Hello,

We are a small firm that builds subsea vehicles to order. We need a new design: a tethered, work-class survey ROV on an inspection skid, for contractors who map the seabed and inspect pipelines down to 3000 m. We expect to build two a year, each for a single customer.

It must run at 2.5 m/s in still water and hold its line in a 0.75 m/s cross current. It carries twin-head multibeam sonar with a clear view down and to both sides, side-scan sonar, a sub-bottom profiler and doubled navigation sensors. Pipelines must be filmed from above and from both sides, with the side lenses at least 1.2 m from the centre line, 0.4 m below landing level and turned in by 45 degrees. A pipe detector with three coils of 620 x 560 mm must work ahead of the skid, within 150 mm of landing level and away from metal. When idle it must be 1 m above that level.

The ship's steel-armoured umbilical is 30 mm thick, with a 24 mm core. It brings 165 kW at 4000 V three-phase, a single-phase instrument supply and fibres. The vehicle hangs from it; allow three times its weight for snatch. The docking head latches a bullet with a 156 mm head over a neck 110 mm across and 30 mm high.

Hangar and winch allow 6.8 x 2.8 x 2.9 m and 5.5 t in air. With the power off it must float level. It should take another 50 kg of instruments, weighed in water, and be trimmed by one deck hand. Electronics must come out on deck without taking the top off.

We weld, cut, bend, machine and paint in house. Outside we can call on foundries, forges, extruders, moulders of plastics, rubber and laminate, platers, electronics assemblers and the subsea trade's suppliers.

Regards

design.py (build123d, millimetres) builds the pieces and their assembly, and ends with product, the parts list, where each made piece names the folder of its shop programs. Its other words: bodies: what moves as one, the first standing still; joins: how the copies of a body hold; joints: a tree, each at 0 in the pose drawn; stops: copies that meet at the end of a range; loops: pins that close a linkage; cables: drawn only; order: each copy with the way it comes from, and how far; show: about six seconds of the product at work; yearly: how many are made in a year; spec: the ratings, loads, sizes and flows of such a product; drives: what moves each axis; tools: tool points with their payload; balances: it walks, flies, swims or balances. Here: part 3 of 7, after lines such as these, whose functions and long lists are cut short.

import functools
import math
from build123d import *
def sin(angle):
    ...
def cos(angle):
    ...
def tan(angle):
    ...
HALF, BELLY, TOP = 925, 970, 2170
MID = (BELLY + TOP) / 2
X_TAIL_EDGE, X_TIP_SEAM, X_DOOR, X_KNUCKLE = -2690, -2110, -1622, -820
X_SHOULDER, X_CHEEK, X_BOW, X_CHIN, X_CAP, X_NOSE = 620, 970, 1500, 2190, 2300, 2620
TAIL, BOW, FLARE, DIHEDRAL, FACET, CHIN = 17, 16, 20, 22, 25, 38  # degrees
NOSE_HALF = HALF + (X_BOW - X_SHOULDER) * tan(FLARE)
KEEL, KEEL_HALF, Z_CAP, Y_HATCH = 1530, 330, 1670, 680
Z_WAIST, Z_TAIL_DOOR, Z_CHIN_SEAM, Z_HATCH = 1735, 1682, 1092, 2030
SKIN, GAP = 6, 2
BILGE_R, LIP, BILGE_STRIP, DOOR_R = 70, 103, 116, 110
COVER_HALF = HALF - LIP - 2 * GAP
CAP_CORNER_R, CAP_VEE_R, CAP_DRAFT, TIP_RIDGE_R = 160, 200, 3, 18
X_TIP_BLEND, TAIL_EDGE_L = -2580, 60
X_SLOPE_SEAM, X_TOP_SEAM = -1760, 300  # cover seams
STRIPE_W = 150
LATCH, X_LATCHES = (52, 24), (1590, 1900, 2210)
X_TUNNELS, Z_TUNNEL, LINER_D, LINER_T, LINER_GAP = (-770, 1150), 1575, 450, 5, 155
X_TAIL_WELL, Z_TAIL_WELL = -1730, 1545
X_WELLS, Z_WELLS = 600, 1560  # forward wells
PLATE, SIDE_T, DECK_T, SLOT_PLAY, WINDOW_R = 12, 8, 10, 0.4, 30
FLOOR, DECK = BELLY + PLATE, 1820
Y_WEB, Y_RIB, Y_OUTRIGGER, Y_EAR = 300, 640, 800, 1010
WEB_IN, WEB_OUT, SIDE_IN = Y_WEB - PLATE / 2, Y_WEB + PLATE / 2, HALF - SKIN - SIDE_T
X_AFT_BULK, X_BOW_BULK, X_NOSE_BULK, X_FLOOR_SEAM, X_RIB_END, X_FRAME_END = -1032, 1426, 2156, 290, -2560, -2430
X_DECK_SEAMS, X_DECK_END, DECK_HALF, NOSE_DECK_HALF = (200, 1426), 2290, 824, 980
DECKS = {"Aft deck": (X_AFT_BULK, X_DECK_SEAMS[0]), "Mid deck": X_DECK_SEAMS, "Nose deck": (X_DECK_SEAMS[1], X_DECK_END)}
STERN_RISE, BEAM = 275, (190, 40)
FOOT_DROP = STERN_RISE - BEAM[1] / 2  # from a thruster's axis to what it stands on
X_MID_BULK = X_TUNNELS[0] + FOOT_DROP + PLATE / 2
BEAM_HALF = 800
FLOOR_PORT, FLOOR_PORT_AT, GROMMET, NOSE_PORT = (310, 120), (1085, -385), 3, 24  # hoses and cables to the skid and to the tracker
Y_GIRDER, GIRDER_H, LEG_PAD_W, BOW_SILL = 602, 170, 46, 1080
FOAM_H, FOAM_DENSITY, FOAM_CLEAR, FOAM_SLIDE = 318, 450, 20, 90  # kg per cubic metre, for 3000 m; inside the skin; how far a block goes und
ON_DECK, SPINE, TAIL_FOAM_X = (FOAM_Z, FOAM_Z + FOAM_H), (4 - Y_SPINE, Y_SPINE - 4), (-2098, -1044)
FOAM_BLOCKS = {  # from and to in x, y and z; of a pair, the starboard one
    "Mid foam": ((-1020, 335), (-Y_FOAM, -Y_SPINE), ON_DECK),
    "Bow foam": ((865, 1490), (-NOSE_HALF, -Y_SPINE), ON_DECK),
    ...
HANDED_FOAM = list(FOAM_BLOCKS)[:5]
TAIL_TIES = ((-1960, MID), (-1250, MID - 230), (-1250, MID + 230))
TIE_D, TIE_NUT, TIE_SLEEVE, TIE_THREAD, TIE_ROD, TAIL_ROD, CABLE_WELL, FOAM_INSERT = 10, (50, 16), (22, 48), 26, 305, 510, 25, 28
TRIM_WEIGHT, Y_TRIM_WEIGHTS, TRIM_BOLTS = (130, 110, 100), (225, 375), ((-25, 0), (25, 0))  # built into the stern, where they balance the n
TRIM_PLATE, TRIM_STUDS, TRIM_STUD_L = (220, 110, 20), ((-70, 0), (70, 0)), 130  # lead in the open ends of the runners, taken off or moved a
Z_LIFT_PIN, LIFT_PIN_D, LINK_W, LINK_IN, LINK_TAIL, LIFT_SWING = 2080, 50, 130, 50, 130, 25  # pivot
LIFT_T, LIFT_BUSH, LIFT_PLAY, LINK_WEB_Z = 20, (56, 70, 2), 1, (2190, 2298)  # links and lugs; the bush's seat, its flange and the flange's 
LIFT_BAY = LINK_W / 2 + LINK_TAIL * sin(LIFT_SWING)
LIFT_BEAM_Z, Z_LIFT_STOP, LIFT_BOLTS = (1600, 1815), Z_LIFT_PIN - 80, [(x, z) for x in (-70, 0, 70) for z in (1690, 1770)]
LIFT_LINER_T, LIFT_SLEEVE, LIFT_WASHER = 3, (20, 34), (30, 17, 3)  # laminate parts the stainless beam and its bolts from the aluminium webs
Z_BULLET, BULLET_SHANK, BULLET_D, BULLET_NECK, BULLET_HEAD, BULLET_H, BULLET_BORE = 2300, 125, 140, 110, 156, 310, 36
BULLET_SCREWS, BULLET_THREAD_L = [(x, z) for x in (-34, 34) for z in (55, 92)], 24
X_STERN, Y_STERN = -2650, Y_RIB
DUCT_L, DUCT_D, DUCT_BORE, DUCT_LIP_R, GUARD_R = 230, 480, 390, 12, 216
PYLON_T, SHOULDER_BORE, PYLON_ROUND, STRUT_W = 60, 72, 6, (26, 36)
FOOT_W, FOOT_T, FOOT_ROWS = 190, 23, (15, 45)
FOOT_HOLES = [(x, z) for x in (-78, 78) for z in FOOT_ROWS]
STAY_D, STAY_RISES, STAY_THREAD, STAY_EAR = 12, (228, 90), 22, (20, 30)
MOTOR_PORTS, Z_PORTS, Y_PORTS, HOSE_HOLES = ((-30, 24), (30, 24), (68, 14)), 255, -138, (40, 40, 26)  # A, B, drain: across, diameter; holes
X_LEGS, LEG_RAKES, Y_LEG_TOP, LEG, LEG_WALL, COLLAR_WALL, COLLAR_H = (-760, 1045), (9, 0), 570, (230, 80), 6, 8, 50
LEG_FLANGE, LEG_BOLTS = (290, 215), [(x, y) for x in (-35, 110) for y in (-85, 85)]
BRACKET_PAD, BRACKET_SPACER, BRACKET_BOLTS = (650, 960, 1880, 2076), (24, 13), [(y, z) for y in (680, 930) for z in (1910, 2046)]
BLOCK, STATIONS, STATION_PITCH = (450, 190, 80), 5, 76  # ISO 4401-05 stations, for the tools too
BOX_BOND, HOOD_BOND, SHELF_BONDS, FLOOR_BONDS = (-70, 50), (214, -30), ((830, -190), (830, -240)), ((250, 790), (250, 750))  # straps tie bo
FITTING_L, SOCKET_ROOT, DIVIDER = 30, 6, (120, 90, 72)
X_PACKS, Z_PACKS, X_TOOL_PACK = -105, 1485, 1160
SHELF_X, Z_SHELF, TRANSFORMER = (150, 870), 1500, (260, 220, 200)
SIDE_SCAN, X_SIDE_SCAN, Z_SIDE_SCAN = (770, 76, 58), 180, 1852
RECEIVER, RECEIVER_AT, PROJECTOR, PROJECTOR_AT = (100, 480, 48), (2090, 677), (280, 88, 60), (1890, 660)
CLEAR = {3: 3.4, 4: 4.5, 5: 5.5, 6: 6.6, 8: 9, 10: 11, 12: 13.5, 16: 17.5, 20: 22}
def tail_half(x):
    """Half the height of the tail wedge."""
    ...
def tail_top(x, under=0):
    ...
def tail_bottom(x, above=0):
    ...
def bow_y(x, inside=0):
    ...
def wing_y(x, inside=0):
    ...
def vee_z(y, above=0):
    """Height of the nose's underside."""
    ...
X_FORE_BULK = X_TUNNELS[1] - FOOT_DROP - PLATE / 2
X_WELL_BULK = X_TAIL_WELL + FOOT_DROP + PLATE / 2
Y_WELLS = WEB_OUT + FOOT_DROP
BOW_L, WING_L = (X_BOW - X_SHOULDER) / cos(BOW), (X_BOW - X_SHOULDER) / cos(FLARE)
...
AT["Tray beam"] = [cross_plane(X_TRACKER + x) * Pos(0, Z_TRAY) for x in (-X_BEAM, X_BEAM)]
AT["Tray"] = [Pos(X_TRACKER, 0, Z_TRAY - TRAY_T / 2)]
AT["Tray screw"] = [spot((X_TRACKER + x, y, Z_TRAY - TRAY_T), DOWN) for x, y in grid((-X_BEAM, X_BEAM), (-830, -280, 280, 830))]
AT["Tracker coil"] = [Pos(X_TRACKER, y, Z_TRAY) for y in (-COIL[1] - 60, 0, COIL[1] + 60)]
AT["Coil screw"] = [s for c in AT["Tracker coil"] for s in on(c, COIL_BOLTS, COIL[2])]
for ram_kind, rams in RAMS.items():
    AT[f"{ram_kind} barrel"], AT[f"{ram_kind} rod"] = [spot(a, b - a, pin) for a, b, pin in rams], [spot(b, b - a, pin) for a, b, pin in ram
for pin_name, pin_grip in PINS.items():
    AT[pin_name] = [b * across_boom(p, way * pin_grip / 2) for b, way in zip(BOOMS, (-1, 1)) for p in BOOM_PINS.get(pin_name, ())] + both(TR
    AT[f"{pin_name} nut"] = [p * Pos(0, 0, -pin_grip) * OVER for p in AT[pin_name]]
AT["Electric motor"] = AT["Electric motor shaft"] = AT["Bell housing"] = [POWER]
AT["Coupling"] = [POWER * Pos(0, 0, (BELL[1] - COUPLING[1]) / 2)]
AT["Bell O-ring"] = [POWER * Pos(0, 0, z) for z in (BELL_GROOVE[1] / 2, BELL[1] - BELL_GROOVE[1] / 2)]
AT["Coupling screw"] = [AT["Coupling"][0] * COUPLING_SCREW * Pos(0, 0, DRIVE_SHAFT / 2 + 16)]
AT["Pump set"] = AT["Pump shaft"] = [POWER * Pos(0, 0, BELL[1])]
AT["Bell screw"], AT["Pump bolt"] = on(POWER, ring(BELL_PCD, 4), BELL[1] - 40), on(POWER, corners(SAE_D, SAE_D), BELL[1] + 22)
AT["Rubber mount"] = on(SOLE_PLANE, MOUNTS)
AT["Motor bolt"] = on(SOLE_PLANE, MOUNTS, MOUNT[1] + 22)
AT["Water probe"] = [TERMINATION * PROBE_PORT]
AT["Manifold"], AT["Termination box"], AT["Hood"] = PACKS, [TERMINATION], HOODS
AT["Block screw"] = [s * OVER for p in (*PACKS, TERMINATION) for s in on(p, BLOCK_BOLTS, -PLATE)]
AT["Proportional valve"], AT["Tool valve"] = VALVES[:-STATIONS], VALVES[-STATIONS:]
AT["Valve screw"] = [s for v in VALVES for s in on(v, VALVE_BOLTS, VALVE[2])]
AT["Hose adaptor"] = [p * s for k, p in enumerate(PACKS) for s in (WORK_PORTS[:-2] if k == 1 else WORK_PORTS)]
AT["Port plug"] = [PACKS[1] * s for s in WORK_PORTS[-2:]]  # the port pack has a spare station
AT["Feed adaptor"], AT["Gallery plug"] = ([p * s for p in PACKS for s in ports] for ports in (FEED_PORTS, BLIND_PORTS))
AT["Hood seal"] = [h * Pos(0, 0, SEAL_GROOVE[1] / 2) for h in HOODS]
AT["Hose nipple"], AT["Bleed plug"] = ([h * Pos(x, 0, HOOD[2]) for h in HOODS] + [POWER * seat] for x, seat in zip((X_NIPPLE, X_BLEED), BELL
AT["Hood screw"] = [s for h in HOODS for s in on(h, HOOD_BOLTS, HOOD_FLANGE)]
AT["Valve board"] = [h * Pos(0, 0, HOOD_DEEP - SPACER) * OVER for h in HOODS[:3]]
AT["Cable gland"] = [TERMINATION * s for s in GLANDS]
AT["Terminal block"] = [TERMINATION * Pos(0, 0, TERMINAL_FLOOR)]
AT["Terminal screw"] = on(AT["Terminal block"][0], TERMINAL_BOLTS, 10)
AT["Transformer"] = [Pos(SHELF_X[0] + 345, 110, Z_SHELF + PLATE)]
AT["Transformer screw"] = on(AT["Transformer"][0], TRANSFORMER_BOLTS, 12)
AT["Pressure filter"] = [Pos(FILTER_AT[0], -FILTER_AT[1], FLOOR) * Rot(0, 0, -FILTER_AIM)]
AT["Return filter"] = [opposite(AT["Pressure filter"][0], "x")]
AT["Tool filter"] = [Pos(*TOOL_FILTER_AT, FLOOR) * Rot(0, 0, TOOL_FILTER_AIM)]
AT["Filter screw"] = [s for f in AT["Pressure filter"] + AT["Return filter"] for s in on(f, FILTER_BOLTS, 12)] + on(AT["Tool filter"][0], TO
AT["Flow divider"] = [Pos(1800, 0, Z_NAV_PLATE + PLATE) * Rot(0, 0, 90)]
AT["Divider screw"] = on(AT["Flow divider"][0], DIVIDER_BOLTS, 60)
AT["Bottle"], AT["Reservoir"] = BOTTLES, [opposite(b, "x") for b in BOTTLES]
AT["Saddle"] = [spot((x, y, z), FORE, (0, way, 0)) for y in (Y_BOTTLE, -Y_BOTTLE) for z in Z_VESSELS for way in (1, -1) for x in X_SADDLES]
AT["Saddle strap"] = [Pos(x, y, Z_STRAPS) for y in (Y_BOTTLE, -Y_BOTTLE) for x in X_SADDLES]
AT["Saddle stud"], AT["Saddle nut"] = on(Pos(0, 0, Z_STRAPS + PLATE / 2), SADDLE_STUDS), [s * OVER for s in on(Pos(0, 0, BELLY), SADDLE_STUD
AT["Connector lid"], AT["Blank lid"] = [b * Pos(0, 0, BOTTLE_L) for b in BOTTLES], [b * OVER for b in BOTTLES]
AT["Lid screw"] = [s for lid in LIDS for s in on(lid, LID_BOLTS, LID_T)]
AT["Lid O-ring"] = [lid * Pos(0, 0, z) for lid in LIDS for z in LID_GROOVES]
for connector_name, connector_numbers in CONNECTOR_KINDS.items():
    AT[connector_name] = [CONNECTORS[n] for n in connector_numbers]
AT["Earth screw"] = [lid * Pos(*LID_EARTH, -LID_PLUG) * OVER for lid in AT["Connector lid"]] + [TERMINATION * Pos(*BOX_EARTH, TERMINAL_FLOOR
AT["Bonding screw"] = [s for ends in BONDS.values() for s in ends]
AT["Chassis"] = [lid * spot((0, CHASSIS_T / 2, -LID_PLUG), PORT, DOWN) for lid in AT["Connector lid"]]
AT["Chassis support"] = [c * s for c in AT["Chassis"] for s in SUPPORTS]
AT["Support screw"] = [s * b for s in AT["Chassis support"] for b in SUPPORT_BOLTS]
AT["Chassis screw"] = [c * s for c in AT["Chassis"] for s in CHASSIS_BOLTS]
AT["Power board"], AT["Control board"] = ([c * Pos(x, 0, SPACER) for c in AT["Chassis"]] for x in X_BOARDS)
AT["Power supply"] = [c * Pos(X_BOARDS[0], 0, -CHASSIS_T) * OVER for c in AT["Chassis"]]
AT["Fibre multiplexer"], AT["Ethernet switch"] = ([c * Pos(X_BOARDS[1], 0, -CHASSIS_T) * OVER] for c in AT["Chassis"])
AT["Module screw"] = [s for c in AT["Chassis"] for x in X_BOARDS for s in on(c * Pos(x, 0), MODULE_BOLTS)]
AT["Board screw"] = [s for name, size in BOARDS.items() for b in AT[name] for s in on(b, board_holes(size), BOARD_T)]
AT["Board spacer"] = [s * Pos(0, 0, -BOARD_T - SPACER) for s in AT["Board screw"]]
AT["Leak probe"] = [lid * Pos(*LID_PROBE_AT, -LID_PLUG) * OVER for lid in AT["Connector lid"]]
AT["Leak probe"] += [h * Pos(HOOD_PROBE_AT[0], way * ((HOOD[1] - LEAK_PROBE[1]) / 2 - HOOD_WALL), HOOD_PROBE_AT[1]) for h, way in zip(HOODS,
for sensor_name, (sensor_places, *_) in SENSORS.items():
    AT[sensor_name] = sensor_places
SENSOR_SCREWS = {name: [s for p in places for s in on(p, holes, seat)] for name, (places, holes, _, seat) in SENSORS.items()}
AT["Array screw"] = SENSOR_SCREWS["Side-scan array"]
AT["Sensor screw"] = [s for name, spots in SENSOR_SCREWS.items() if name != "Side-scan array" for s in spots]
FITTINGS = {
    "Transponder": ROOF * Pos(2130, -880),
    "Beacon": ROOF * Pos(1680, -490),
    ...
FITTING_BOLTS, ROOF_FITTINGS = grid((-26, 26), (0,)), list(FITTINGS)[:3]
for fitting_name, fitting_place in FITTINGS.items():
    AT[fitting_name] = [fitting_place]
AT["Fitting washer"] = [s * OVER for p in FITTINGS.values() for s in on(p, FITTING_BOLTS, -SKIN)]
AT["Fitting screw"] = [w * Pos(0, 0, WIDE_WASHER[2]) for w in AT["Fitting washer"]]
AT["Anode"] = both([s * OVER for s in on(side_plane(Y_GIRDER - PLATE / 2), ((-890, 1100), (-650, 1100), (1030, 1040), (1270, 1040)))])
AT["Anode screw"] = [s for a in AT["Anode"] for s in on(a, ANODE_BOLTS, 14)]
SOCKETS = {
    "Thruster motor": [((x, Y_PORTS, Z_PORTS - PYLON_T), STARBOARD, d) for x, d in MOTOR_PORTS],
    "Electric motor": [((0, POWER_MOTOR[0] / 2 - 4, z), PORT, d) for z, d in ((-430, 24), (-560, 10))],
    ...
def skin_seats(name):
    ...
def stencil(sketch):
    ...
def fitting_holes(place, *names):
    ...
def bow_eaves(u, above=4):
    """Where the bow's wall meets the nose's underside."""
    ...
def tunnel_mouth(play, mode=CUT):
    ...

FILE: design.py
def make_sonar_hatch(port=False):
    with BuildSketch(within(NOSE_WALL, [VEE])[0]) as arrays:
        for size, at in ((RECEIVER, RECEIVER_AT), (PROJECTOR, PROJECTOR_AT)):
            with Locations(at):
                RectangleRounded(size[0] + 24, size[1] + 8, 6)
    with BuildSketch() as face:
        patch(X_BOW + GAP, X_CAP - GAP, 0, Z_HATCH - GAP)
        with Locations(*within(NOSE_WALL, LATCHES)):
            Rectangle(LATCH[0] + 2, LATCH[1] + 2, mode=CUT)
    with BuildPart() as part:
        room = extrude(face.sketch, amount=800, both=True, mode=Mode.PRIVATE) - extrude(arrays.sketch, amount=10, both=True, mode=Mode.PRIVATE)
        sheet(fold((0, Z_TIP, 0), PORT, (0, -sin(DIHEDRAL), -cos(DIHEDRAL)), (300, (NOSE_HALF - Y_HATCH) / cos(DIHEDRAL) - GAP), BILGE_R), SKIN, room)
        skin_seats("Sonar hatch")
    return handed(part.part, port)


def make_hatch_clip():
    with BuildPart() as part:
        with BuildSketch():
            RectangleRounded(*LATCH, 4)
        extrude(amount=-SKIN)
        countersink([Location()], 6, SKIN)
    return part.part


def make_vee_panel(port=False):
    near, far = 2 * GAP, (Y_HATCH - KEEL_HALF) / cos(DIHEDRAL) - GAP
    with BuildPart() as part:
        with BuildSketch():
            outline((X_BOW + GAP, near), *((X_CHIN + v * sin(DIHEDRAL) * tan(CHIN) - 5 * GAP, v) for v in (near, far)), (X_BOW + GAP, far))
        extrude(amount=-SKIN)
        skin_seats("Vee panel")
    return handed(part.part, port)


def make_keel_panel():
    with BuildPart() as part:
        with BuildSketch():
            patch(X_BOW + GAP, X_CHIN - 3 * GAP, GAP - KEEL_HALF, KEEL_HALF - GAP)
        extrude(amount=-SKIN)
        countersink(within(AT["Keel panel"][0], COVER_SCREWS["Keel panel"]), 6, SKIN)
    return part.part


def make_chin_panel():
    high = (Z_CAP - KEEL) / cos(CHIN) - GAP
    with BuildPart() as part:
        with BuildSketch():
            outline(*symmetric((KEEL_HALF, 0), (KEEL_HALF + (high - 8) * cos(CHIN) / tan(DIHEDRAL), high - 8), (KEEL_HALF + (high - 8) * cos(CHIN) / tan(DIHEDRAL), high)))
        extrude(amount=-SKIN)
        countersink(within(CHIN_FACE, COVER_SCREWS["Chin panel"]), 6, SKIN)
        fitting_holes(CHIN_FACE, "Obstacle sonar")
    return part.part


def nose_cap_body(inside):
    """The rounded nose. It runs on aft past its trim line."""
    deep = X_NOSE - X_CAP + 20
    with BuildPart() as body:
        with BuildSketch(Plane.XY.offset(-deep)):
            outline(*symmetric((KEEL_HALF + (Z_CAP - KEEL) / tan(DIHEDRAL), Z_CAP), (NOSE_HALF, Z_TIP), (NOSE_HALF, TOP)))
            offset(amount=20 * tan(CAP_DRAFT) - inside / cos(CAP_DRAFT), kind=Kind.INTERSECTION)
        extrude(amount=deep - inside, taper=CAP_DRAFT)
        fillet([e for e in body.edges() if e.center().Z > -inside - 1 and abs(e.center().X) > NOSE_HALF - 50], CAP_CORNER_R - inside)
        fillet([e for e in body.edges() if e.center().Y < Z_CAP + 25 and e.bounding_box().size.Z > 100], CAP_VEE_R - inside)
        sharp = [e for e in body.edges() if e.center().Z > 1 - deep and len(f := [f for f in body.faces() if any(e.is_same(k) for k in f.edges())]) == 2 and f[0].normal_at(e @ 0.5).get_angle(f[1].normal_at(e @ 0.5)) > 5]
        fillet(sharp, BILGE_R - inside)
    return body.part


def make_nose_cap():
    with BuildPart() as part:
        add(nose_cap_body(0))
        add(nose_cap_body(SKIN), mode=CUT)
        split(bisect_by=Plane((0, 0, X_CAP + GAP - X_NOSE)))
        countersink(within(NOSE_FACE, COVER_SCREWS["Nose cap"]), 6, SKIN)
        drill(within(NOSE_FACE, AT["Bracket bolt"]), BRACKET_SPACER[0] + 1, 30)
        drill(on(Location(), [*TRACKER_HOSE_HOLES, COIL_CABLE_HOLE]), NOSE_PORT + 1, SKIN)
    return part.part


def make_tail_strake(port=False):
    with BuildPart() as part:
        sheet(gunwale(X_KNUCKLE, TAIL), SKIN, ends=[((X_TIP_SEAM + GAP, 0, 0), FORE), ((X_KNUCKLE - GAP, TOP, 0), (-cos(TAIL / 2), -sin(TAIL / 2), 0))])
        skin_seats("Tail strake")
    return handed(part.part, port)


def make_mid_strake(port=False):
    with BuildPart() as part:
        sheet(gunwale(0), SKIN, ends=[((X_KNUCKLE + GAP, TOP, 0), (cos(TAIL / 2), sin(TAIL / 2), 0)), ((X_SHOULDER - GAP, 0, 0), (-cos(FLARE / 2), 0, -sin(FLARE / 2)))])
        skin_seats("Mid strake")
    return handed(part.part, port)


def make_wing_strake(port=False):
    with BuildPart() as part:
        sheet(gunwale(0), SKIN, ends=[((GAP, 0, 0), (cos(FLARE / 2), 0, -sin(FLARE / 2))), ((WING_L - GAP, 0, 0), (-cos(FLARE / 2), 0, sin(FLARE / 2)))])
        skin_seats("Wing strake")
    return handed(part.part, port)


def make_nose_strake(port=False):
    with BuildPart() as part:
        sheet(gunwale(0), SKIN, ends=[((X_BOW + GAP, 0, 0), (cos(FLARE / 2), 0, sin(FLARE / 2))), ((X_CAP - GAP, 0, 0), AFT)])
        skin_seats("Nose strake")
    return handed(part.part, port)

def slope_openings():
    """The tail well and the slots for the stays' ears."""
    with Locations((down_slope(X_TAIL_WELL), 0)):
        Ellipse((LINER_D / 2 - LINER_T) / cos(TAIL), LINER_D / 2 - LINER_T, mode=CUT)
    with Locations(*grid([down_slope(x) + STAY_EAR[1] * sin(TAIL) for x in X_EARS], (-Y_RIB, Y_RIB))):
        RectangleRounded(2 * STAY_EAR[0] + 8, PLATE + 4, 3, mode=CUT)


def make_fore_slope_cover():
    with BuildPart() as part:
        with BuildSketch():
            patch(down_slope(X_SLOPE_SEAM) + GAP, -GAP - SKIN * tan(TAIL), -COVER_HALF, COVER_HALF)
            slope_openings()
        extrude(amount=-SKIN)
        countersink(within(SLOPE, COVER_SCREWS["Fore slope cover"]), 6, SKIN)
    return part.part


def make_aft_slope_cover():
    aft, ports = down_slope(X_TAIL_EDGE) + GAP, down_slope(X_STERN + Z_PORTS)
    with BuildPart() as part:
        with BuildSketch():
            patch(aft, down_slope(X_SLOPE_SEAM) - GAP, -COVER_HALF, COVER_HALF)
            slope_openings()
            windows([(aft - 20, down_slope(X_STERN + PYLON_T) + 16)], mirrored_spans((Y_STERN - FOOT_W / 2 - 4, Y_STERN + FOOT_W / 2 + 4)), 8)
            windows([(ports - 35, ports + 45)], mirrored_spans((Y_STERN - 86, Y_STERN + 86)), 20)
        extrude(amount=-SKIN)
        countersink(within(SLOPE, COVER_SCREWS["Aft slope cover"]), 6, SKIN)
        fitting_holes(SLOPES[1], "Stern camera")
    return part.part


def make_chafe_strip():
    with BuildPart() as part:
        with BuildSketch():
            patch(down_slope(X_TAIL_WELL), -12, -STRIPE_W / 2, STRIPE_W / 2)
            slope_openings()
        extrude(amount=3)
    return part.part


TAIL_EDGE = [(x, way * tail_half(X_TAIL_EDGE + x)) for x, way in ((-TAIL_EDGE_L, -1), (-TAIL_EDGE_L, 1), (0, 1), (0, -1))]


def make_tail_edge():
    spots = within(AT["Tail edge"][0], AT["Tail edge screw"])
    with BuildPart() as part:
        with BuildSketch(Plane.XZ):
            outline(*TAIL_EDGE)
        extrude(amount=COVER_HALF, both=True)
        countersink(spots, 6, TAIL_EDGE_L)
    return part.part


def roof_seats(x0, x1):
    countersink([Pos(x, y) for x, y in TIES if x0 < x < x1], 8, SKIN)


def make_mid_roof():
    with BuildPart() as part:
        with BuildSketch():
            patch(X_KNUCKLE + GAP, X_TOP_SEAM - GAP, -COVER_HALF, COVER_HALF)
            windows([(-LIFT_BAY - 25, LIFT_BAY + 25)], [(-90, 90)])
        extrude(amount=-SKIN)
        roof_seats(X_KNUCKLE, X_TOP_SEAM)
    return part.part


def make_bow_roof():
    inside, fore = HALF - COVER_HALF, X_BOW - GAP
    edge = [(X_TOP_SEAM + GAP, COVER_HALF), (X_SHOULDER + inside * tan(FLARE / 2), COVER_HALF), (fore, wing_y(fore, inside))]
    with BuildPart() as part:
        with BuildSketch():
            outline(*edge, *((x, -y) for x, y in reversed(edge)))
            discs(grid((X_WELLS,), (-Y_WELLS, Y_WELLS)), LINER_D - 2 * LINER_T)
        extrude(amount=-SKIN)
        roof_seats(X_TOP_SEAM, X_BOW)
        fitting_holes(ROOF, "Antenna")
    return part.part


def make_nose_roof():
    inside = HALF - COVER_HALF
    edge = [(X_BOW + GAP, wing_y(X_BOW + GAP, inside)), (X_BOW + inside * tan(FLARE / 2), NOSE_HALF - inside), (X_CAP - GAP, NOSE_HALF - inside)]
    with BuildPart() as part:
        with BuildSketch():
            outline(*edge, *((x, -y) for x, y in reversed(edge)))
        extrude(amount=-SKIN)
        roof_seats(X_BOW, X_CAP)
        fitting_holes(ROOF, "Beacon", "Transponder")
    return part.part


WELL_NECK, WELL_WAIST = -DUCT_L - 3, PYLON_T + 10
LINERS = {
    "Aft liner": (LINER_GAP, HALF, 0, 0, None),
    "Ported aft liner": (LINER_GAP, HALF, 0, 0, INNER[0]),
    "Fore liner": (LINER_GAP, bow_y(X_TUNNELS[1]), 0, (-BOW, 0), None),
    "Ported fore liner": (LINER_GAP, bow_y(X_TUNNELS[1]), 0, (-BOW, 0), INNER[1]),
    "Upper tail liner": (Z_TAIL_WELL - tail_top(X_TAIL_WELL, SKIN + 1), WELL_NECK, (0, TAIL), 0, None),
    "Lower tail liner": (WELL_WAIST, Z_TAIL_WELL - tail_bottom(X_TAIL_WELL, SKIN + 1), 0, (0, -TAIL), INNER[2]),
    "Upper well liner": (Z_WELLS - TOP + SKIN + 1, WELL_NECK, 0, 0, None),
    "Lower well liner": (WELL_WAIST, Z_WELLS - BELLY, 0, 0, INNER[3]),
}


def cut_off(z, slant, keep):
    """A saw cut across Z: slant is (mitre, bevel), the rise toward x and toward y."""
    mitre, bevel = slant or (0, 0)
    split(bisect_by=Plane((0, 0, z), z_dir=Vector(-tan(mitre), -tan(bevel), 1) * keep))


def make_liner(name):
    start, end, first, last, motor = LINERS[name]
    with BuildPart() as part:
        with BuildSketch(Plane.XY.offset(start - 100)):
            Circle(LINER_D / 2)
            Circle(LINER_D / 2 - LINER_T, mode=CUT)
        extrude(amount=end - start + 200)
        cut_off(start, first, 1)
        cut_off(end, last, -1)
        for (x, _), diameter in zip(MOTOR_PORTS, HOSE_HOLES) if motor else ():
            drill(within(AT[name][0], [motor * spot((x, -LINER_D / 2, Z_PORTS), STARBOARD)]), diameter, 40)
    return part.part


# ---------------------------------------------------------------- frame: welded aluminium plate
def tap(place, spots, thread, depth, near=None):
    """Tapped holes for those screws whose shanks come within `near` of the plate's middle plane."""
    local = within(place, spots)
    drill([s for s in local if near is None or min(abs(s.position.Z), abs((s * Pos(0, 0, -depth)).position.Z)) < near], thread, depth)


def skin_threads(wall, *names):
    tap(wall, [s for name in names for s in SKIN_SCREWS[name]], 8, 24)


def side_frame(face, x, slope=0, ends=()):
    """A side plate behind the skin, its top edge bent in under the strake."""
    sheet(gunwale(x, slope, SKIN, (1400, 100)), SIDE_T, stencil(face), ends)


def make_tail_frame(port=False):
    with BuildSketch() as face:
        outline(
            (X_FRAME_END, tail_bottom(X_FRAME_END, BILGE_R + 2)), (X_KNUCKLE, tail_bottom(X_KNUCKLE, BILGE_R + 2)), (X_KNUCKLE, TOP),
            (X_TIP_SEAM + 30, TOP), (X_TIP_SEAM + 30, tail_top(X_TIP_SEAM + 30, 92)), (X_FRAME_END, tail_top(X_FRAME_END, 92)),
        )
        discs([(X_TUNNELS[0], Z_TUNNEL)], LINER_D + 0.4)
        outline(*((x, z(x, 140)) for x, z in ((-2010, tail_bottom), (-1720, tail_bottom), (-1720, tail_top), (-2010, tail_top))), radius=WINDOW_R, mode=CUT)
        outline((-1515, tail_bottom(-1515, 140)), (-1130, tail_bottom(-1130, 140)), (-1130, 1670), (-1515, 1670), radius=WINDOW_R, mode=CUT)
        outline((-1380, 1760), (-1100, 1760), (-1100, tail_top(-1100, 130)), (-1380, tail_top(-1380, 130)), radius=WINDOW_R, mode=CUT)
    with BuildPart() as part:
        side_frame(face.sketch, X_KNUCKLE, TAIL)
        skin_threads(FLANK, "Tail tip", "Tail panel", "Bilge strip", "Tail door", "Tail strake")
    return handed(part.part, port)


def make_mid_frame(port=False):
    fore = X_SHOULDER - GAP
    with BuildSketch() as face:
        outline((X_KNUCKLE, BELLY + BILGE_R + 5), (fore, BELLY + BILGE_R + 5), (fore, TOP), (X_KNUCKLE + 30, TOP), (X_KNUCKLE + 30, Z_SEAM - 30), (X_KNUCKLE, Z_SEAM - 30))
        discs([(X_TUNNELS[0], Z_TUNNEL)], LINER_D + 0.4)
        discs([(X_SIDE_SCAN, Z_SIDE_SCAN)], 30)
        windows([(-497, 530)], [(1115, 1650)], 15)  # bottles, reservoirs, filters and the valves' hoods come out this way
        windows([(-730, -215), (-125, 520)], [(1900, 2015)])
    with BuildPart() as part:
        side_frame(face.sketch, 0)
        skin_threads(FLANK, "Mid panel", "Mid door", "Mid strake")
        tap(FLANK, AT["Array screw"][:2], 8, 40)
        post_seats(FLANK, "Well post")
    return handed(part.part, port)


def make_bow_frame():
    aft = ((SKIN + SIDE_T) * sin(BOW) - GAP) / cos(BOW)
    fore = (X_BOW_BULK - PLATE / 2 - X_SHOULDER) * cos(BOW) + (HALF - bow_y(X_BOW_BULK + PLATE / 2, SKIN + 1)) * sin(BOW)
    with BuildPart() as part:
        with BuildSketch():
            outline((aft, BELLY + BILGE_R + 5), (fore, BELLY + BILGE_R + 5), bow_eaves(fore, 0), bow_eaves(330, 0), (300, DECK - 5), (aft, DECK - 5))
            tunnel_mouth(SIDE_T)
            windows([(95, 245)], [(1115, 1640)])
            windows([(455, 755)], [(1120, 1290)])
        extrude(amount=SIDE_T / 2, both=True)
        skin_threads(AT["Bow frame"][0], "Bow door", "Cheek", "Chin corner")
    return part.part


def make_wing_frame(port=False):
    aft, mitre = -(GAP + SKIN * sin(FLARE)) / cos(FLARE), (SKIN + SIDE_T) * tan(FLARE / 2)
    with BuildSketch() as face:
        outline((aft, DECK + 15), (WING_L, Z_TIP + 55), (WING_L, TOP), (aft, TOP))
        outline((130, 1905), (720, 1975), (720, 2045), (130, 2045), radius=WINDOW_R, mode=CUT)
    with BuildPart() as part:
        side_frame(face.sketch, 0, ends=[((WING_L - mitre, 0, -SKIN), (-cos(FLARE / 2), 0, sin(FLARE / 2)))])
        skin_threads(WING_WALL, "Wing skin", "Wing strake")
    return handed(part.part, port)


def make_nose_frame(port=False):
    with BuildSketch() as face:
        patch(X_BOW, X_CAP - 10, Z_TIP + 55, TOP)
    with BuildPart() as part:
        side_frame(face.sketch, 0, ends=[((X_BOW + (SKIN + SIDE_T) * tan(FLARE / 2), 0, -SKIN), (cos(FLARE / 2), 0, sin(FLARE / 2)))])
        skin_threads(NOSE_WALL, "Nose band", "Nose strake")
        tap(NOSE_WALL, LATCHES, 6, 24)
    return handed(part.part, port)


def slots(xs, z0, z1):
    """Half-lap slots for crossing plates."""
    for x in xs:
        patch(x - (PLATE + SLOT_PLAY) / 2, x + (PLATE + SLOT_PLAY) / 2, z0, z1, mode=CUT)


Z_LAP, Z_NOSE_LAP = 1400, 1680


def bulkhead_threads(name):
    place = AT[name][0]
    tap(place, AT["Deck screw"], 6, 28, 1)
    tap(place, AT["Foot screw"], 12, 35, PLATE / 2 + 1)


def foam_seats(plate, block, thickness=PLATE):
    countersink(within(AT[plate][0], FOAM_SCREWS[block]), 10, thickness)


def post_seats(place, post):
    countersink(within(place, AT[f"{post} screw"][: len(POST_HOLES)]), 10, POSTS[post][2])


def hull_section(half):
    return symmetric((half - 56, FLOOR), (half, FLOOR + 60), (half, DECK))


def make_mid_bulkhead():
    with BuildPart() as part:
        with BuildSketch():
            outline(*hull_section(SIDE_IN))
            slots((-Y_WEB, Y_WEB), Z_LAP, DECK)
            windows([(-255, 255)], [(1030, 1430)])
            windows(mirrored_spans((322, 590), (640, 860)), [(1100, 1400), (1450, 1760)], 12)
        extrude(amount=PLATE / 2, both=True)
        bulkhead_threads("Mid bulkhead")
        foam_seats("Mid bulkhead", "Tunnel foam")
    return part.part


def make_fore_bulkhead():
    with BuildPart() as part:
        with BuildSketch():
            outline(*hull_section(bow_y(X_FORE_BULK + PLATE / 2, SKIN + SIDE_T)))
            slots((-Y_WEB, Y_WEB), Z_LAP, DECK)
            windows([(-255, 255)], [(1030, 1430)])
            windows([(-40, 70)], [(BELLY - 40, 1070)])  # the tool pack's feed hoses
            windows(mirrored_spans((322, 560), (610, 780)), [(1100, 1400), (1450, 1760)], 12)
        extrude(amount=PLATE / 2, both=True)
        bulkhead_threads("Fore bulkhead")
    return part.part


def tail_section(x):
    """The wedge's section at a bulkhead, clear of the bilge and of the side plate's flange."""
    low, high = tail_bottom(x - PLATE / 2, SKIN + 2), tail_top(x - PLATE / 2, SKIN + 2)
    return symmetric((SIDE_IN - 60, low), (SIDE_IN, low + 70), (SIDE_IN, high - 75), (COVER_HALF - 6, high - 25), (COVER_HALF - 6, high))


def make_aft_bulkhead():
    with BuildPart() as part:
        with BuildSketch():
            outline(*tail_section(X_AFT_BULK))
            windows([(-265, 265)], [(1100, 1520), (1580, 2030)])
            windows(mirrored_spans((345, 595), (685, 850)), [(1120, 1520), (1580, 1980)])
        extrude(amount=PLATE / 2, both=True)
        foam_seats("Aft bulkhead", "Core foam")
        post_seats(AT["Aft bulkhead"][0], "Aft tunnel post")
    return part.part


def make_tip_bulkhead():
    with BuildPart() as part:
        with BuildSketch():
            outline(*tail_section(X_TIP_SEAM))
            slots(RIB_LINES, MID, TOP)
            windows(mirrored_spans((170, 278)), [(1425, 1715)], 15)
            windows(mirrored_spans((345, 595), (685, 850)), [(1460, 1670)])
        extrude(amount=PLATE / 2, both=True)
        foam_seats("Tip bulkhead", "Tip foam")
        post_seats(AT["Tip bulkhead"][0], "Tail post")
    return part.part


def make_well_bulkhead():
    with BuildPart() as part:
        with BuildSketch():
            patch(-WEB_IN, WEB_IN, tail_bottom(X_WELL_BULK, 14), tail_top(X_WELL_BULK, 14))
            windows(mirrored_spans((150, 278)), [(1425, 1770)], 15)
            windows([(-200, 200)], [(1225, 1380), (1820, 1910)])
        extrude(amount=PLATE / 2, both=True)
        bulkhead_threads("Well bulkhead")
    return part.part


def wing_ear(half):
    """A bulkhead's outline from the nose's underside round the wing tip to the deck."""
    return (half - 45, vee_z(half - 45, SKIN + 1)), (half, vee_z(half, 60)), (half, Z_SEAM - 15), (half - 90, Z_SEAM - 15), (Y_EAR, DECK + 40), (Y_EAR - 20, DECK)


def make_bow_bulkhead():
    half = bow_y(X_BOW_BULK + PLATE / 2, SKIN + 1)
    with BuildPart() as part:
        with BuildSketch():
            outline(*symmetric((half - 66, FLOOR), (half, FLOOR + 66), (half, vee_z(half, SKIN + 1)), *wing_ear(wing_y(X_BOW_BULK - PLATE / 2, SKIN + SIDE_T))))
            windows([(-255, 255)], [(1050, 1480), (1600, 1775)])
            windows(mirrored_spans((345, 620)), [(BOW_SILL, 1480)])
            windows(mirrored_spans((345, 620)), [(1690, 1785)])
        extrude(amount=PLATE / 2, both=True)
        post_seats(AT["Bow bulkhead"][0], "Fore tunnel post")
    return part.part


def make_nose_bulkhead():
    with BuildPart() as part:
        with BuildSketch():
            outline(*symmetric((KEEL_HALF, KEEL + SKIN + 1.5), *wing_ear(NOSE_HALF - SKIN - SIDE_T)))
            slots((-Y_WEB, Y_WEB), Z_NOSE_LAP, DECK)
            windows([(-255, 255)], [(1600, 1775)])
            windows(mirrored_spans((345, 620)), [(1690, 1785)])
        extrude(amount=PLATE / 2, both=True)
        bulkhead_threads("Nose bulkhead")
    return part.part


def make_main_web():
    aft, fore, place = X_AFT_BULK + PLATE / 2, X_BOW_BULK - PLATE / 2, AT["Main web"][0]
    with BuildPart() as part:
        with BuildSketch():
            outline((aft, tail_bottom(aft, 14)), (X_KNUCKLE + 10, FLOOR), (fore, FLOOR), (fore, DECK), (aft, DECK))
            slots((X_MID_BULK, X_FORE_BULK), BELLY, Z_LAP)
            discs(grid(X_TUNNELS, (Z_TUNNEL,)), LINER_D + 0.4)
            windows([(-900, -560), (-460, -110), (940, 1370)], [(1070, 1300)])
            outline((-60, 1070), (840, 1070), (840, 1300), (730, 1400), (420, 1400), (420, 1494), (165, 1494), (165, 1300), (-60, 1300), radius=WINDOW_R, mode=CUT)
            windows([(-460, -170), (170, 460), (520, 830)], [(1620, 1770)])
        extrude(amount=PLATE / 2, both=True)
        tap(place, AT["Deck screw"], 6, 28, 1)
        tap(place, AT["Foot screw"][12:16], 12, 35)
        tap(place, AT["Lift sleeve"][:6], LIFT_SLEEVE[0] + 0.3, PLATE)
        tap(place, SHELF_SCREWS[:3], CLEAR[6], PLATE)
        tap(place, AT["Block screw"][:4], CLEAR[10], PLATE)
    return part.part


def make_nose_web():
    aft, front, place = X_BOW_BULK + PLATE / 2, X_NOSE - SKIN, AT["Nose web"][0]
    chin = lambda z: (X_CHIN + (z - KEEL) * tan(CHIN) - SKIN / cos(CHIN), z)
    with BuildPart() as part:
        with BuildSketch():
            outline(
                (aft, BELLY + BILGE_R + 5), (X_BOW - SKIN, BELLY + BILGE_R + 5), (X_BOW - SKIN, KEEL + SKIN), chin(KEEL + SKIN), chin(Z_CAP + 35),
                (front - 70, Z_CAP + 35), (front, Z_CAP + 110), (front, TOP - 100), (front - 70, TOP - 40), (X_CAP + 60, TOP - 40), (X_CAP + 10, DECK), (aft, DECK),
            )
            slots((X_NOSE_BULK,), KEEL, Z_NOSE_LAP)
            patch(front - PLATE, X_NOSE, BRACKET_PAD[2] - SLOT_PLAY, TOP, mode=CUT)
            windows([(1480, 1780), (1830, 2110)], [(1610, 1770)])
            windows([(2390, 2560)], [(1770, 2070)])
        extrude(amount=PLATE / 2, both=True)
        tap(place, AT["Deck screw"], 6, 28, 1)
        tap(place, NOSE_SCREWS, 6, 22, 1)
    return part.part


def make_outrigger():
    aft, front, low = X_NOSE_BULK + PLATE / 2, X_NOSE - SKIN - PLATE, vee_z(Y_OUTRIGGER + PLATE / 2, 28)
    with BuildPart() as part:
        with BuildSketch():
            outline((aft, low), (front - 130, low), (front, BRACKET_PAD[2]), (front, BRACKET_PAD[3]), (X_CAP + 130, BRACKET_PAD[3]), (X_CAP + 10, DECK), (aft, DECK))
            discs([(X_CAP + 180, 1930)], 130)
        extrude(amount=PLATE / 2, both=True)
    return part.part

def make_tracker_beam():
    """Ties the tracker's two brackets together, so that their side pull and twist cancel."""
    place = AT["Tracker beam"][0]
    with BuildPart() as part:
        with BuildSketch():
            patch(-BRACKET_PAD[1], BRACKET_PAD[1], *BRACKET_PAD[2:], 10)
            windows([(-270, 270), *mirrored_spans((330, 540))], [(BRACKET_PAD[2] + 45, BRACKET_PAD[3] - 45)])
            discs([*TRACKER_HOSE_HOLES, COIL_CABLE_HOLE], NOSE_PORT + 0.2)
        extrude(amount=PLATE / 2, both=True)
        tap(place, AT["Bracket bolt"], 12, 2 * PLATE + SKIN)
        tap(place, COVER_SCREWS["Nose cap"][2:], 6, PLATE + SKIN)
        foam_seats("Tracker beam", "Cap foam")
    return part.part


def make_girder(fore):
    """Carries a leg's load from the floor to the bulkheads on each side of it."""
    name, top = ("Fore girder" if fore else "Aft girder"), FLOOR + GIRDER_H
    x0, x1 = (x + way * PLATE / 2 for x, way in zip((X_FORE_BULK, X_BOW_BULK) if fore else (X_AFT_BULK, X_MID_BULK), (1, -1)))
    with BuildPart() as part:
        with BuildSketch():
            if fore:
                outline((x0, FLOOR), (x1, FLOOR), (x1, BOW_SILL), (X_LEGS[1] + LEG[0] / 2, top), (x0, top))
            else:
                outline((x0, tail_bottom(x0, 14)), (X_KNUCKLE + 10, FLOOR), (x1, FLOOR), (x1, top), (x0, top))
        extrude(amount=PLATE / 2, both=True)
        tap(AT[name][0], [s for s in AT["Anode screw"] if x0 < s.position.X < x1 and s.position.Y < 0], 8, 26)
    return part.part


def make_leg_pad():
    """Doubles the floor's thread for two of a leg's bolts."""
    xs = sorted({x for x, _ in LEG_BOLTS})
    with BuildPart() as part:
        with BuildSketch():
            SlotCenterPoint((sum(xs) / 2, 0), (xs[1], 0), LEG_PAD_W)
        extrude(amount=PLATE / 2, both=True)
        drill(on(Pos(0, 0, PLATE / 2), grid(xs, (0,))), 16, PLATE)
    return part.part


def make_grommet(opening, radius, depth):
    """A bought rubber lining for an opening in a plate; its flange lies on z = 0."""
    ring_of = lambda grow, mode=Mode.ADD: Circle(radius + grow, mode=mode) if opening is None else RectangleRounded(opening[0] + 2 * grow, opening[1] + 2 * grow, radius + grow, mode=mode)
    with BuildPart() as part:
        for grow, amount in ((0, -depth), (GROMMET, GROMMET)):
            with BuildSketch():
                ring_of(grow)
                ring_of(-GROMMET, CUT)
            extrude(amount=amount)
    return part.part


def make_rib(outer):
    fore, place = X_AFT_BULK - PLATE / 2, AT["Outer rib" if outer else "Inner rib"][0]
    wedge = lambda x0, x1, inside: ((x0, tail_bottom(x0, inside)), (x1, tail_bottom(x1, inside)), (x1, tail_top(x1, inside)), (x0, tail_top(x0, inside)))
    eyes = [(x, MID + way * (STERN_RISE + rise), way) for x, rise in zip(X_EARS, STAY_RISES) for way in (-1, 1)] if outer else []
    with BuildPart() as part:
        with BuildSketch():
            outline(*wedge(X_RIB_END, fore, SKIN))
            for x, z, way in eyes:
                with Locations(Pos(x, z) * Rot(0, 0, way * (TAIL - 90)) * Pos(STAY_EAR[1] / 2, 0)):
                    SlotCenterToCenter(STAY_EAR[1], 2 * STAY_EAR[0])
            slots((X_TIP_SEAM,), BELLY, MID)
            patch(X_RIB_END - 1, X_TAIL_EDGE + BEAM[0], MID - BEAM[1] / 2 - 0.2, MID + BEAM[1] / 2 + 0.2, mode=CUT)
            outline(*wedge(-2465, -2145, 36), radius=20, mode=CUT)
            if outer:
                outline(*wedge(-1830, -1330, 80), radius=WINDOW_R, mode=CUT)
                windows([(-1190, -1085)], [(1200, 1940)])
            else:
                windows([(-2060, -1520)], [(1450, 1735)])
                windows([(-1420, -1090)], [(1250, 1540), (1600, 1890)])
        extrude(amount=PLATE / 2, both=True)
        tap(place, SLOPE_SCREWS, 6, 22, 1)
        if outer:
            drill([Pos(x, z, PLATE / 2) for x, z, _ in eyes], STAY_D + 0.5, PLATE)
            drill(on(Pos(0, 0, PLATE / 2), TAIL_TIES), CLEAR[TIE_D], PLATE)
        else:
            tap(place, WELL_PLATE_SCREWS[:4], CLEAR[6], PLATE)
    return part.part


def make_stern_beam():
    place = AT["Stern beam"][0]
    with BuildPart() as part:
        Box(BEAM[0], 2 * BEAM_HALF, BEAM[1])
        tap(place, AT["Stern foot screw"][:8], 12, FOOT_T + BEAM[1])
        tap(place, AT["Tail edge screw"], 6, TAIL_EDGE_L + 14)
        tap(place, AT["Trim bolt"], 12, TRIM_WEIGHT[2] + 24)
    return part.part


def make_sonar_plate():
    aft, fore, place = X_BOW_BULK + PLATE / 2, X_NOSE_BULK - PLATE / 2, AT["Sonar plate"][0]
    with BuildPart() as part:
        with BuildSketch():
            outline((aft, 20), (fore, 20), (fore, 925), (X_BOW + 10, 925), (aft, 860))
            windows([(1480, 1790), (1830, 2060)], [(100, 290)])
            windows([(1480, 1720)], [(470, 830)])
            discs([(RECEIVER_AT[0], RECEIVER_AT[1] + SOCKETS["Multibeam receiver"][0][0][1])], 36)
            windows([(PROJECTOR_AT[0] - 18, PROJECTOR_AT[0] + 18)], [(PROJECTOR_AT[1] - 80, PROJECTOR_AT[1] + 20)], 16)
        extrude(amount=PLATE / 2, both=True)
        skin_threads(place, "Sonar hatch", "Vee panel")
        tap(place, SENSOR_SCREWS["Multibeam receiver"][:2] + SENSOR_SCREWS["Multibeam projector"][:2], 8, 26)
    return part.part


def make_navigation_plate():
    place = AT["Navigation plate"][0]
    with BuildPart() as part:
        with BuildSketch():
            patch(X_BOW + 10, X_NOSE_BULK - 50, GAP - WEB_IN, WEB_IN - GAP)
        extrude(amount=PLATE / 2, both=True)
        tap(place, SENSOR_SCREWS["Inertial unit"], 8, 26)
        tap(place, AT["Divider screw"], 8, 72)
        tap(place, AT["Navigation screw"], CLEAR[8], PLATE)
    return part.part


def under_sockets(*names):
    """Where the sockets of these units lie in plan."""
    return [tuple((place * Pos(point)).position)[:2] for name in names for place in AT[name] for point, _, _ in SOCKETS[name]]


def floor_holes(x0, x1):
    """Everything that is bolted to the floor between x0 and x1."""
    here = lambda spots: [Pos(s.position.X, s.position.Y, PLATE / 2) for s in spots if x0 < s.position.X < x1]
    hung = [s for name in ("Sub-bottom profiler", "Doppler log", "Skid compensator", "Altimeter", "Depth sensor") for s in SENSOR_SCREWS[name]]
    for spots, diameter in (
        (AT["Leg bolt"], 16), (AT["Rubber mount"], 12), (AT["Saddle stud"], CLEAR[10]), (AT["Filter screw"], 10), (hung, 8), (on(SOLE_PLANE, FLOOR_BONDS), 6),
        (AT["Stem screw"][8:], 6), (AT["Block screw"][8:12], CLEAR[10]), (AT["Lamp screw"][4:], CLEAR[8]),
    ):
        if found := here(spots):
            drill(found, diameter, PLATE)


def make_aft_floor():
    with BuildPart() as part:
        with BuildSketch():
            patch(X_KNUCKLE + GAP, X_FLOOR_SEAM, -COVER_HALF, COVER_HALF)
            windows([(-760, -570)], [(-200, 200)])  # cable way and drain
            windows([(-300, 100)], mirrored_spans((360, 480)))
            discs(under_sockets("Doppler log", "Altimeter"), 32)
        extrude(amount=PLATE / 2, both=True)
        floor_holes(X_KNUCKLE, X_FLOOR_SEAM)
    return part.part


def make_fore_floor():
    inside = HALF - COVER_HALF
    edge = [(X_FLOOR_SEAM, COVER_HALF), (X_SHOULDER - inside * tan(BOW / 2), COVER_HALF), (X_BOW - inside, bow_y(X_BOW - inside, inside))]
    with BuildPart() as part:
        with BuildSketch():
            outline(*edge, *((x, -y) for x, y in reversed(edge)))
            discs(grid((X_WELLS,), (-Y_WELLS, Y_WELLS)), LINER_D + 0.4)
            with Locations(*(g.position for g in within(SOLE_PLANE, AT["Floor grommet"]))):
                RectangleRounded(FLOOR_PORT[0] + 0.2, FLOOR_PORT[1] + 0.2, WINDOW_R + 0.1, mode=CUT)
            discs(under_sockets("Sub-bottom profiler", "Skid compensator"), 32)
        extrude(amount=PLATE / 2, both=True)
        floor_holes(X_FLOOR_SEAM, X_BOW)
    return part.part


def make_well_plate():
    with BuildPart() as part:
        with BuildSketch():
            Rectangle(2 * FOOT_DROP - 10, 2 * WEB_IN)
            Circle(LINER_D / 2 + 0.2, mode=CUT)
        extrude(amount=PLATE / 2, both=True)
        tap(AT["Well plate"][0], WELL_PLATE_SCREWS, 6, 28, 1)
    return part.part


def make_shelf():
    place = AT["Shelf"][0]
    with BuildPart() as part:
        with BuildSketch():
            patch(*SHELF_X, -WEB_IN, WEB_IN)
            windows([(175, 270)], [(-30, 240)])
            windows([(750, 845)], [(-30, 240)])
            windows([(X_WELLS + x - 14, X_WELLS + x + 14) for x, _ in FOOT_HOLES[::2]], mirrored_spans((WEB_IN - 8, WEB_OUT)), 4)  # clear of the thrusters' screws
        extrude(amount=PLATE / 2, both=True)
        tap(place, SHELF_SCREWS, 6, 28)
        tap(place, AT["Block screw"][12:], CLEAR[10], PLATE)
        tap(place, AT["Transformer screw"], 10, 24)
        drill(on(Pos(0, 0, PLATE / 2), SHELF_BONDS), 6, PLATE)
    return part.part


def deck_holes(x0, x1):
    countersink([Pos(s.position.X, s.position.Y, DECK_T / 2) for s in AT["Deck screw"] if x0 < s.position.X < x1], 6, DECK_T)
    drill([Pos(x, y, DECK_T / 2) for x, y in TIES if x0 < x < x1], TIE_D, DECK_T)
    drill([Pos(x, y, DECK_T / 2) for x, y in under_sockets(*ROOF_FITTINGS) if x0 < x < x1], CABLE_WELL, DECK_T)


def make_aft_deck():
    with BuildPart() as part:
        with BuildSketch():
            patch(X_AFT_BULK + PLATE, X_DECK_SEAMS[0] - 1, -DECK_HALF, DECK_HALF)
            windows([(-LIFT_BAY - 20, LIFT_BAY + 20)], [(-110, 110)], 10)
            windows([(-970, -700), (-580, -240)], [(-160, 160)])
            windows([(-970, -700), (-450, 50)], mirrored_spans((360, 760)))
        extrude(amount=DECK_T / 2, both=True)
        deck_holes(*DECKS["Aft deck"])
        foam_seats("Aft deck", "Bay foam", DECK_T)
    return part.part


def make_mid_deck():
    edge = [(X_DECK_SEAMS[0] + 1, DECK_HALF), (X_SHOULDER + 40, DECK_HALF), (1120, NOSE_DECK_HALF), (X_DECK_SEAMS[1] - 1, NOSE_DECK_HALF)]
    with BuildPart() as part:
        with BuildSketch():
            outline(*edge, *((x, -y) for x, y in reversed(edge)))
            discs(grid((X_WELLS,), (-Y_WELLS, Y_WELLS)), LINER_D + 0.4)
            windows([(235, 860)], [(-272, 272)])  # over the termination box and the transformer
            windows([(1020, 1300)], [(-240, 240), *mirrored_spans((360, 900))])
        extrude(amount=DECK_T / 2, both=True)
        deck_holes(*DECKS["Mid deck"])
    return part.part


def make_nose_deck():
    with BuildPart() as part:
        with BuildSketch():
            patch(X_DECK_SEAMS[1] + 1, X_DECK_END, -NOSE_DECK_HALF, NOSE_DECK_HALF)
            windows([(1660, 2000)], [(-240, 240), *mirrored_spans((360, 900))])
        extrude(amount=DECK_T / 2, both=True)
        deck_holes(*DECKS["Nose deck"])
    return part.part


# ---------------------------------------------------------------- buoyancy: pressure-tested syntactic blocks
def under_strake(wall, x=0, slope=0):
    """The faces of a block that lies behind a side plate and under its flange."""
    return [face * Pos(0, 0, -FOAM_CLEAR) for face in (wall, on_facet(wall, (0,), x, slope)[0])]


IN_TAIL = [slope * Pos(0, 0, -14) for slope in SLOPES]
TAIL_FACET, OVER_VEE = under_strake(FLANK, X_KNUCKLE, TAIL)[1], VEE * Pos(0, 0, -SKIN - PLATE - 6)
FOAM_FACES = {  # what lies in front of these is cut off
    "Mid foam": [*under_strake(FLANK), TAIL_FACET, IN_TAIL[0]],
    "Bow foam": [*under_strake(WING_WALL), OVER_VEE],
    "Nose foam": [*under_strake(WING_WALL), *under_strake(NOSE_WALL), OVER_VEE],
    "Tunnel foam": [SLOPES[1] * Pos(0, 0, -BILGE_R)],
    "Outer tail foam": [*IN_TAIL, TAIL_FACET, TURNED_OVER * opposite(TAIL_FACET)],
    "Cap foam": [spot((FOAM_BLOCKS["Cap foam"][0][1] - 25, 0, z), (1, 0, way)) for z, way in zip(FOAM_BLOCKS["Cap foam"][2], (-1, 1))],
    **dict.fromkeys(("Inner tail foam", "Aft spine foam", "Core foam", "Tip foam"), IN_TAIL),
}
SCAN_CABLE_WAY = ((X_SIDE_SCAN - 30, X_SIDE_SCAN + 30), (-HALF, -DECK_HALF - 10), (BELLY, Z_SIDE_SCAN + 40))
FOAM_NOTCHES = {
    "Mid foam": [SCAN_CABLE_WAY, ((-LIFT_BAY - 25, LIFT_BAY + 25), (-110 - FOAM_SLIDE, 0), ON_DECK)],
    **{name: [((x - 10, x + 10), (-NOSE_HALF, 25 - Y_EAR), ON_DECK)] for name, x in (("Bow foam", X_BOW_BULK), ("Nose foam", X_NOSE_BULK))},
    "Bay foam": [SCAN_CABLE_WAY, ((X_MID_BULK, X_WELLS), (-620, 0), (BELLY, Z_PACKS + BLOCK[1] / 2 + FITTING_L + 5))],  # the hoods lift off under it
    "Core foam": [((X_WELL_BULK, X_AFT_BULK), ys, (BELLY, 1790)) for ys in mirrored_spans((190, Y_WEB))],  # hose ways
}


def span_box(spans, mode=Mode.ADD):
    with Locations(tuple(sum(span) / 2 for span in spans)):
        Box(*(end - start for start, end in spans), mode=mode)


def foam_inserts(name, port=False):
    """The mouths of a block's threaded inserts."""
    spots = [s for s in FOAM_SCREWS.get(name, ()) if name not in HANDED_FOAM or (s.position.Y > 0) == port]
    return [s * Pos(0, 0, -DECK_T if name == "Bay foam" else -PLATE) for s in spots]


@functools.cache
def make_foam(name, port=False):
    spans = FOAM_BLOCKS[name]
    over = lambda spots: [s for s in spots if all(start < c < end for c, (start, end) in zip(s.position, spans[:2]))]
    with BuildPart() as part:
        span_box(spans)
        for face in FOAM_FACES.get(name, ()):
            split(bisect_by=Plane(face), keep=Keep.BOTTOM)
        for notch in FOAM_NOTCHES.get(name, ()):
            span_box(notch, CUT)
        if "tail" in name:
            nuts = over(PLANK_NUTS)
            drill([s * Pos(0, 0, TIE_NUT[1]) for s in nuts], TIE_NUT[0] + 2, TIE_NUT[1])
        else:
            nuts = over(AT["Tie nut"][: len(TIES)])
        drill(nuts, TIE_SLEEVE[0] + 2, TIE_SLEEVE[1] + 1)
        drill(nuts, TIE_D + 2, FOAM_H + DECK_T + 6)
        drill(over(on(ROOF, grid((X_WELLS,), (-Y_WELLS, Y_WELLS)))), LINER_D + 4, TOP - DECK)
        drill([FLANK * Pos(X_TUNNELS[0], Z_TUNNEL)] if name == "Tunnel foam" else [], LINER_D + 4, HALF)
        drill(over([] if port else [FITTINGS[fitting] for fitting in ROOF_FITTINGS]), CABLE_WELL, TOP - DECK)
        drill(foam_inserts(name), 10, FOAM_INSERT)
    return handed(part.part, port, Plane.XZ)


def make_trim_weight():
    with BuildPart() as part:
        Box(*TRIM_WEIGHT, align=STANDING)
        drill(on(Pos(0, 0, TRIM_WEIGHT[2]), TRIM_BOLTS), CLEAR[12], TRIM_WEIGHT[2])
    return part.part


def make_trim_plate():
    with BuildPart() as part:
        Box(*TRIM_PLATE, align=STANDING)
        drill(on(Pos(0, 0, TRIM_PLATE[2]), TRIM_STUDS), CLEAR[10], TRIM_PLATE[2])
        drill([Pos(0, 0, TRIM_PLATE[2])], 20, TRIM_PLATE[2])  # for a hook
    return part.part


TIE_NUT_OUTSIDE = [(TIE_SLEEVE[0] / 2 - 1, -TIE_SLEEVE[1]), (TIE_SLEEVE[0] / 2, 1 - TIE_SLEEVE[1]), (TIE_SLEEVE[0] / 2, 0), (TIE_NUT[0] / 2, 0), (TIE_NUT[0] / 2, TIE_NUT[1] - 1), (TIE_NUT[0] / 2 - 1, TIE_NUT[1])]


def make_tie_nut():
    with BuildPart() as part:
        revolve(turned([(0, -TIE_SLEEVE[1]), *TIE_NUT_OUTSIDE, (0, TIE_NUT[1])]))
        drill([Pos(0, 0, -TIE_SLEEVE[1]) * OVER], TIE_D, TIE_THREAD + 1)
        drill([Pos(0, 0, TIE_NUT[1])], 8, 21)
        drill(on(Pos(0, 0, TIE_NUT[1]), ring(35, 2)), 6.2, 8)  # for a pin spanner
    return part.part

# ---------------------------------------------------------------- lift
def make_lift_cheek():
    """Its tab stiffens the lugs and stops the links' swing."""
    half, tab = WEB_IN - LIFT_LINER_T - PLATE, LIFT_GRIP / 2 + 10
    with BuildPart() as part:
        with BuildSketch():
            outline(*symmetric((half, LIFT_BEAM_Z[0]), (half, LIFT_BEAM_Z[1]), (tab, LIFT_BEAM_Z[1], 15), (tab, Z_LIFT_STOP)))
        extrude(amount=PLATE / 2, both=True)
    return part.part


def lift_end_section():
    with BuildSketch() as section:
        patch(-LIFT_BAY - PLATE - 14, LIFT_BAY + PLATE + 14, *LIFT_BEAM_Z)
    return section.sketch


def make_lift_end(thickness=PLATE):
    with BuildPart() as part:
        extrude(lift_end_section(), amount=thickness / 2, both=True)
        drill(on(Pos(0, 0, thickness / 2), LIFT_BOLTS), CLEAR[16], thickness)
    return part.part


def make_collared_sleeve(bore, outside, length, collar, collar_t):
    """A bought bush; its collar lies on z = 0."""
    with BuildPart() as part:
        Cylinder(outside / 2, length, align=HANGING)
        Cylinder(collar / 2, collar_t, align=STANDING)
        drill([Pos(0, 0, collar_t)], bore, collar_t + length)
    return part.part


LUG_EYE, LUG_HOLES = LIFT_PIN_D + 0.4, grid((-70, 70), (LIFT_BEAM_Z[1] - 50, Z_LIFT_STOP - 80))  # the holes hold it while the eye is bored


def make_lift_lug(eye=LUG_EYE):
    with BuildPart() as part:
        with BuildSketch():
            outline(*symmetric((LIFT_BAY, LIFT_BEAM_Z[1] - 90), (LIFT_BAY, Z_LIFT_STOP), (70, Z_LIFT_PIN + 75, 50)))
            discs([(0, Z_LIFT_PIN)], eye)
            discs(LUG_HOLES, CLEAR[6])
        extrude(amount=LIFT_T / 2, both=True)
    return part.part


def make_lift_link(eye=LIFT_BUSH[0]):
    top = Z_BULLET + BULLET_SHANK - Z_LIFT_PIN - 1
    with BuildPart() as part:
        with BuildSketch():
            patch(-LINK_W / 2, LINK_W / 2, -LINK_TAIL, top)
            discs([(0, -LINK_TAIL)], LINK_W, Mode.ADD)
            discs([(0, 0)], eye)
            discs([(x, Z_BULLET + z - Z_LIFT_PIN) for x, z in BULLET_SCREWS], CLEAR[16])
        extrude(amount=LIFT_T / 2, both=True)
    return part.part


def make_link_web():
    """Two of these close the links to a box, against a side lead of the umbilical."""
    with BuildPart() as part:
        with BuildSketch():
            patch(-LINK_IN, LINK_IN, *LINK_WEB_Z)
        extrude(amount=PLATE / 2, both=True)
    return part.part


LIFT_PIN_OUTSIDE = [(LIFT_PIN_D / 2 - 2, -LIFT_GRIP - 1), (LIFT_PIN_D / 2, 1 - LIFT_GRIP), (LIFT_PIN_D / 2, 0), (32, 0), (32, 9), (31, 10)]


def make_lift_pin():
    with BuildPart() as part:
        revolve(turned([(0, -LIFT_GRIP - 1), *LIFT_PIN_OUTSIDE, (0, 10)]))
        drill([Pos(0, 0, -LIFT_GRIP - 1) * OVER], 12, 22)
    return part.part


def make_lift_keeper():
    with BuildPart() as part:
        Cylinder(34, 8, align=STANDING)
        countersink([Pos(0, 0, 8)], 12, 8)
    return part.part
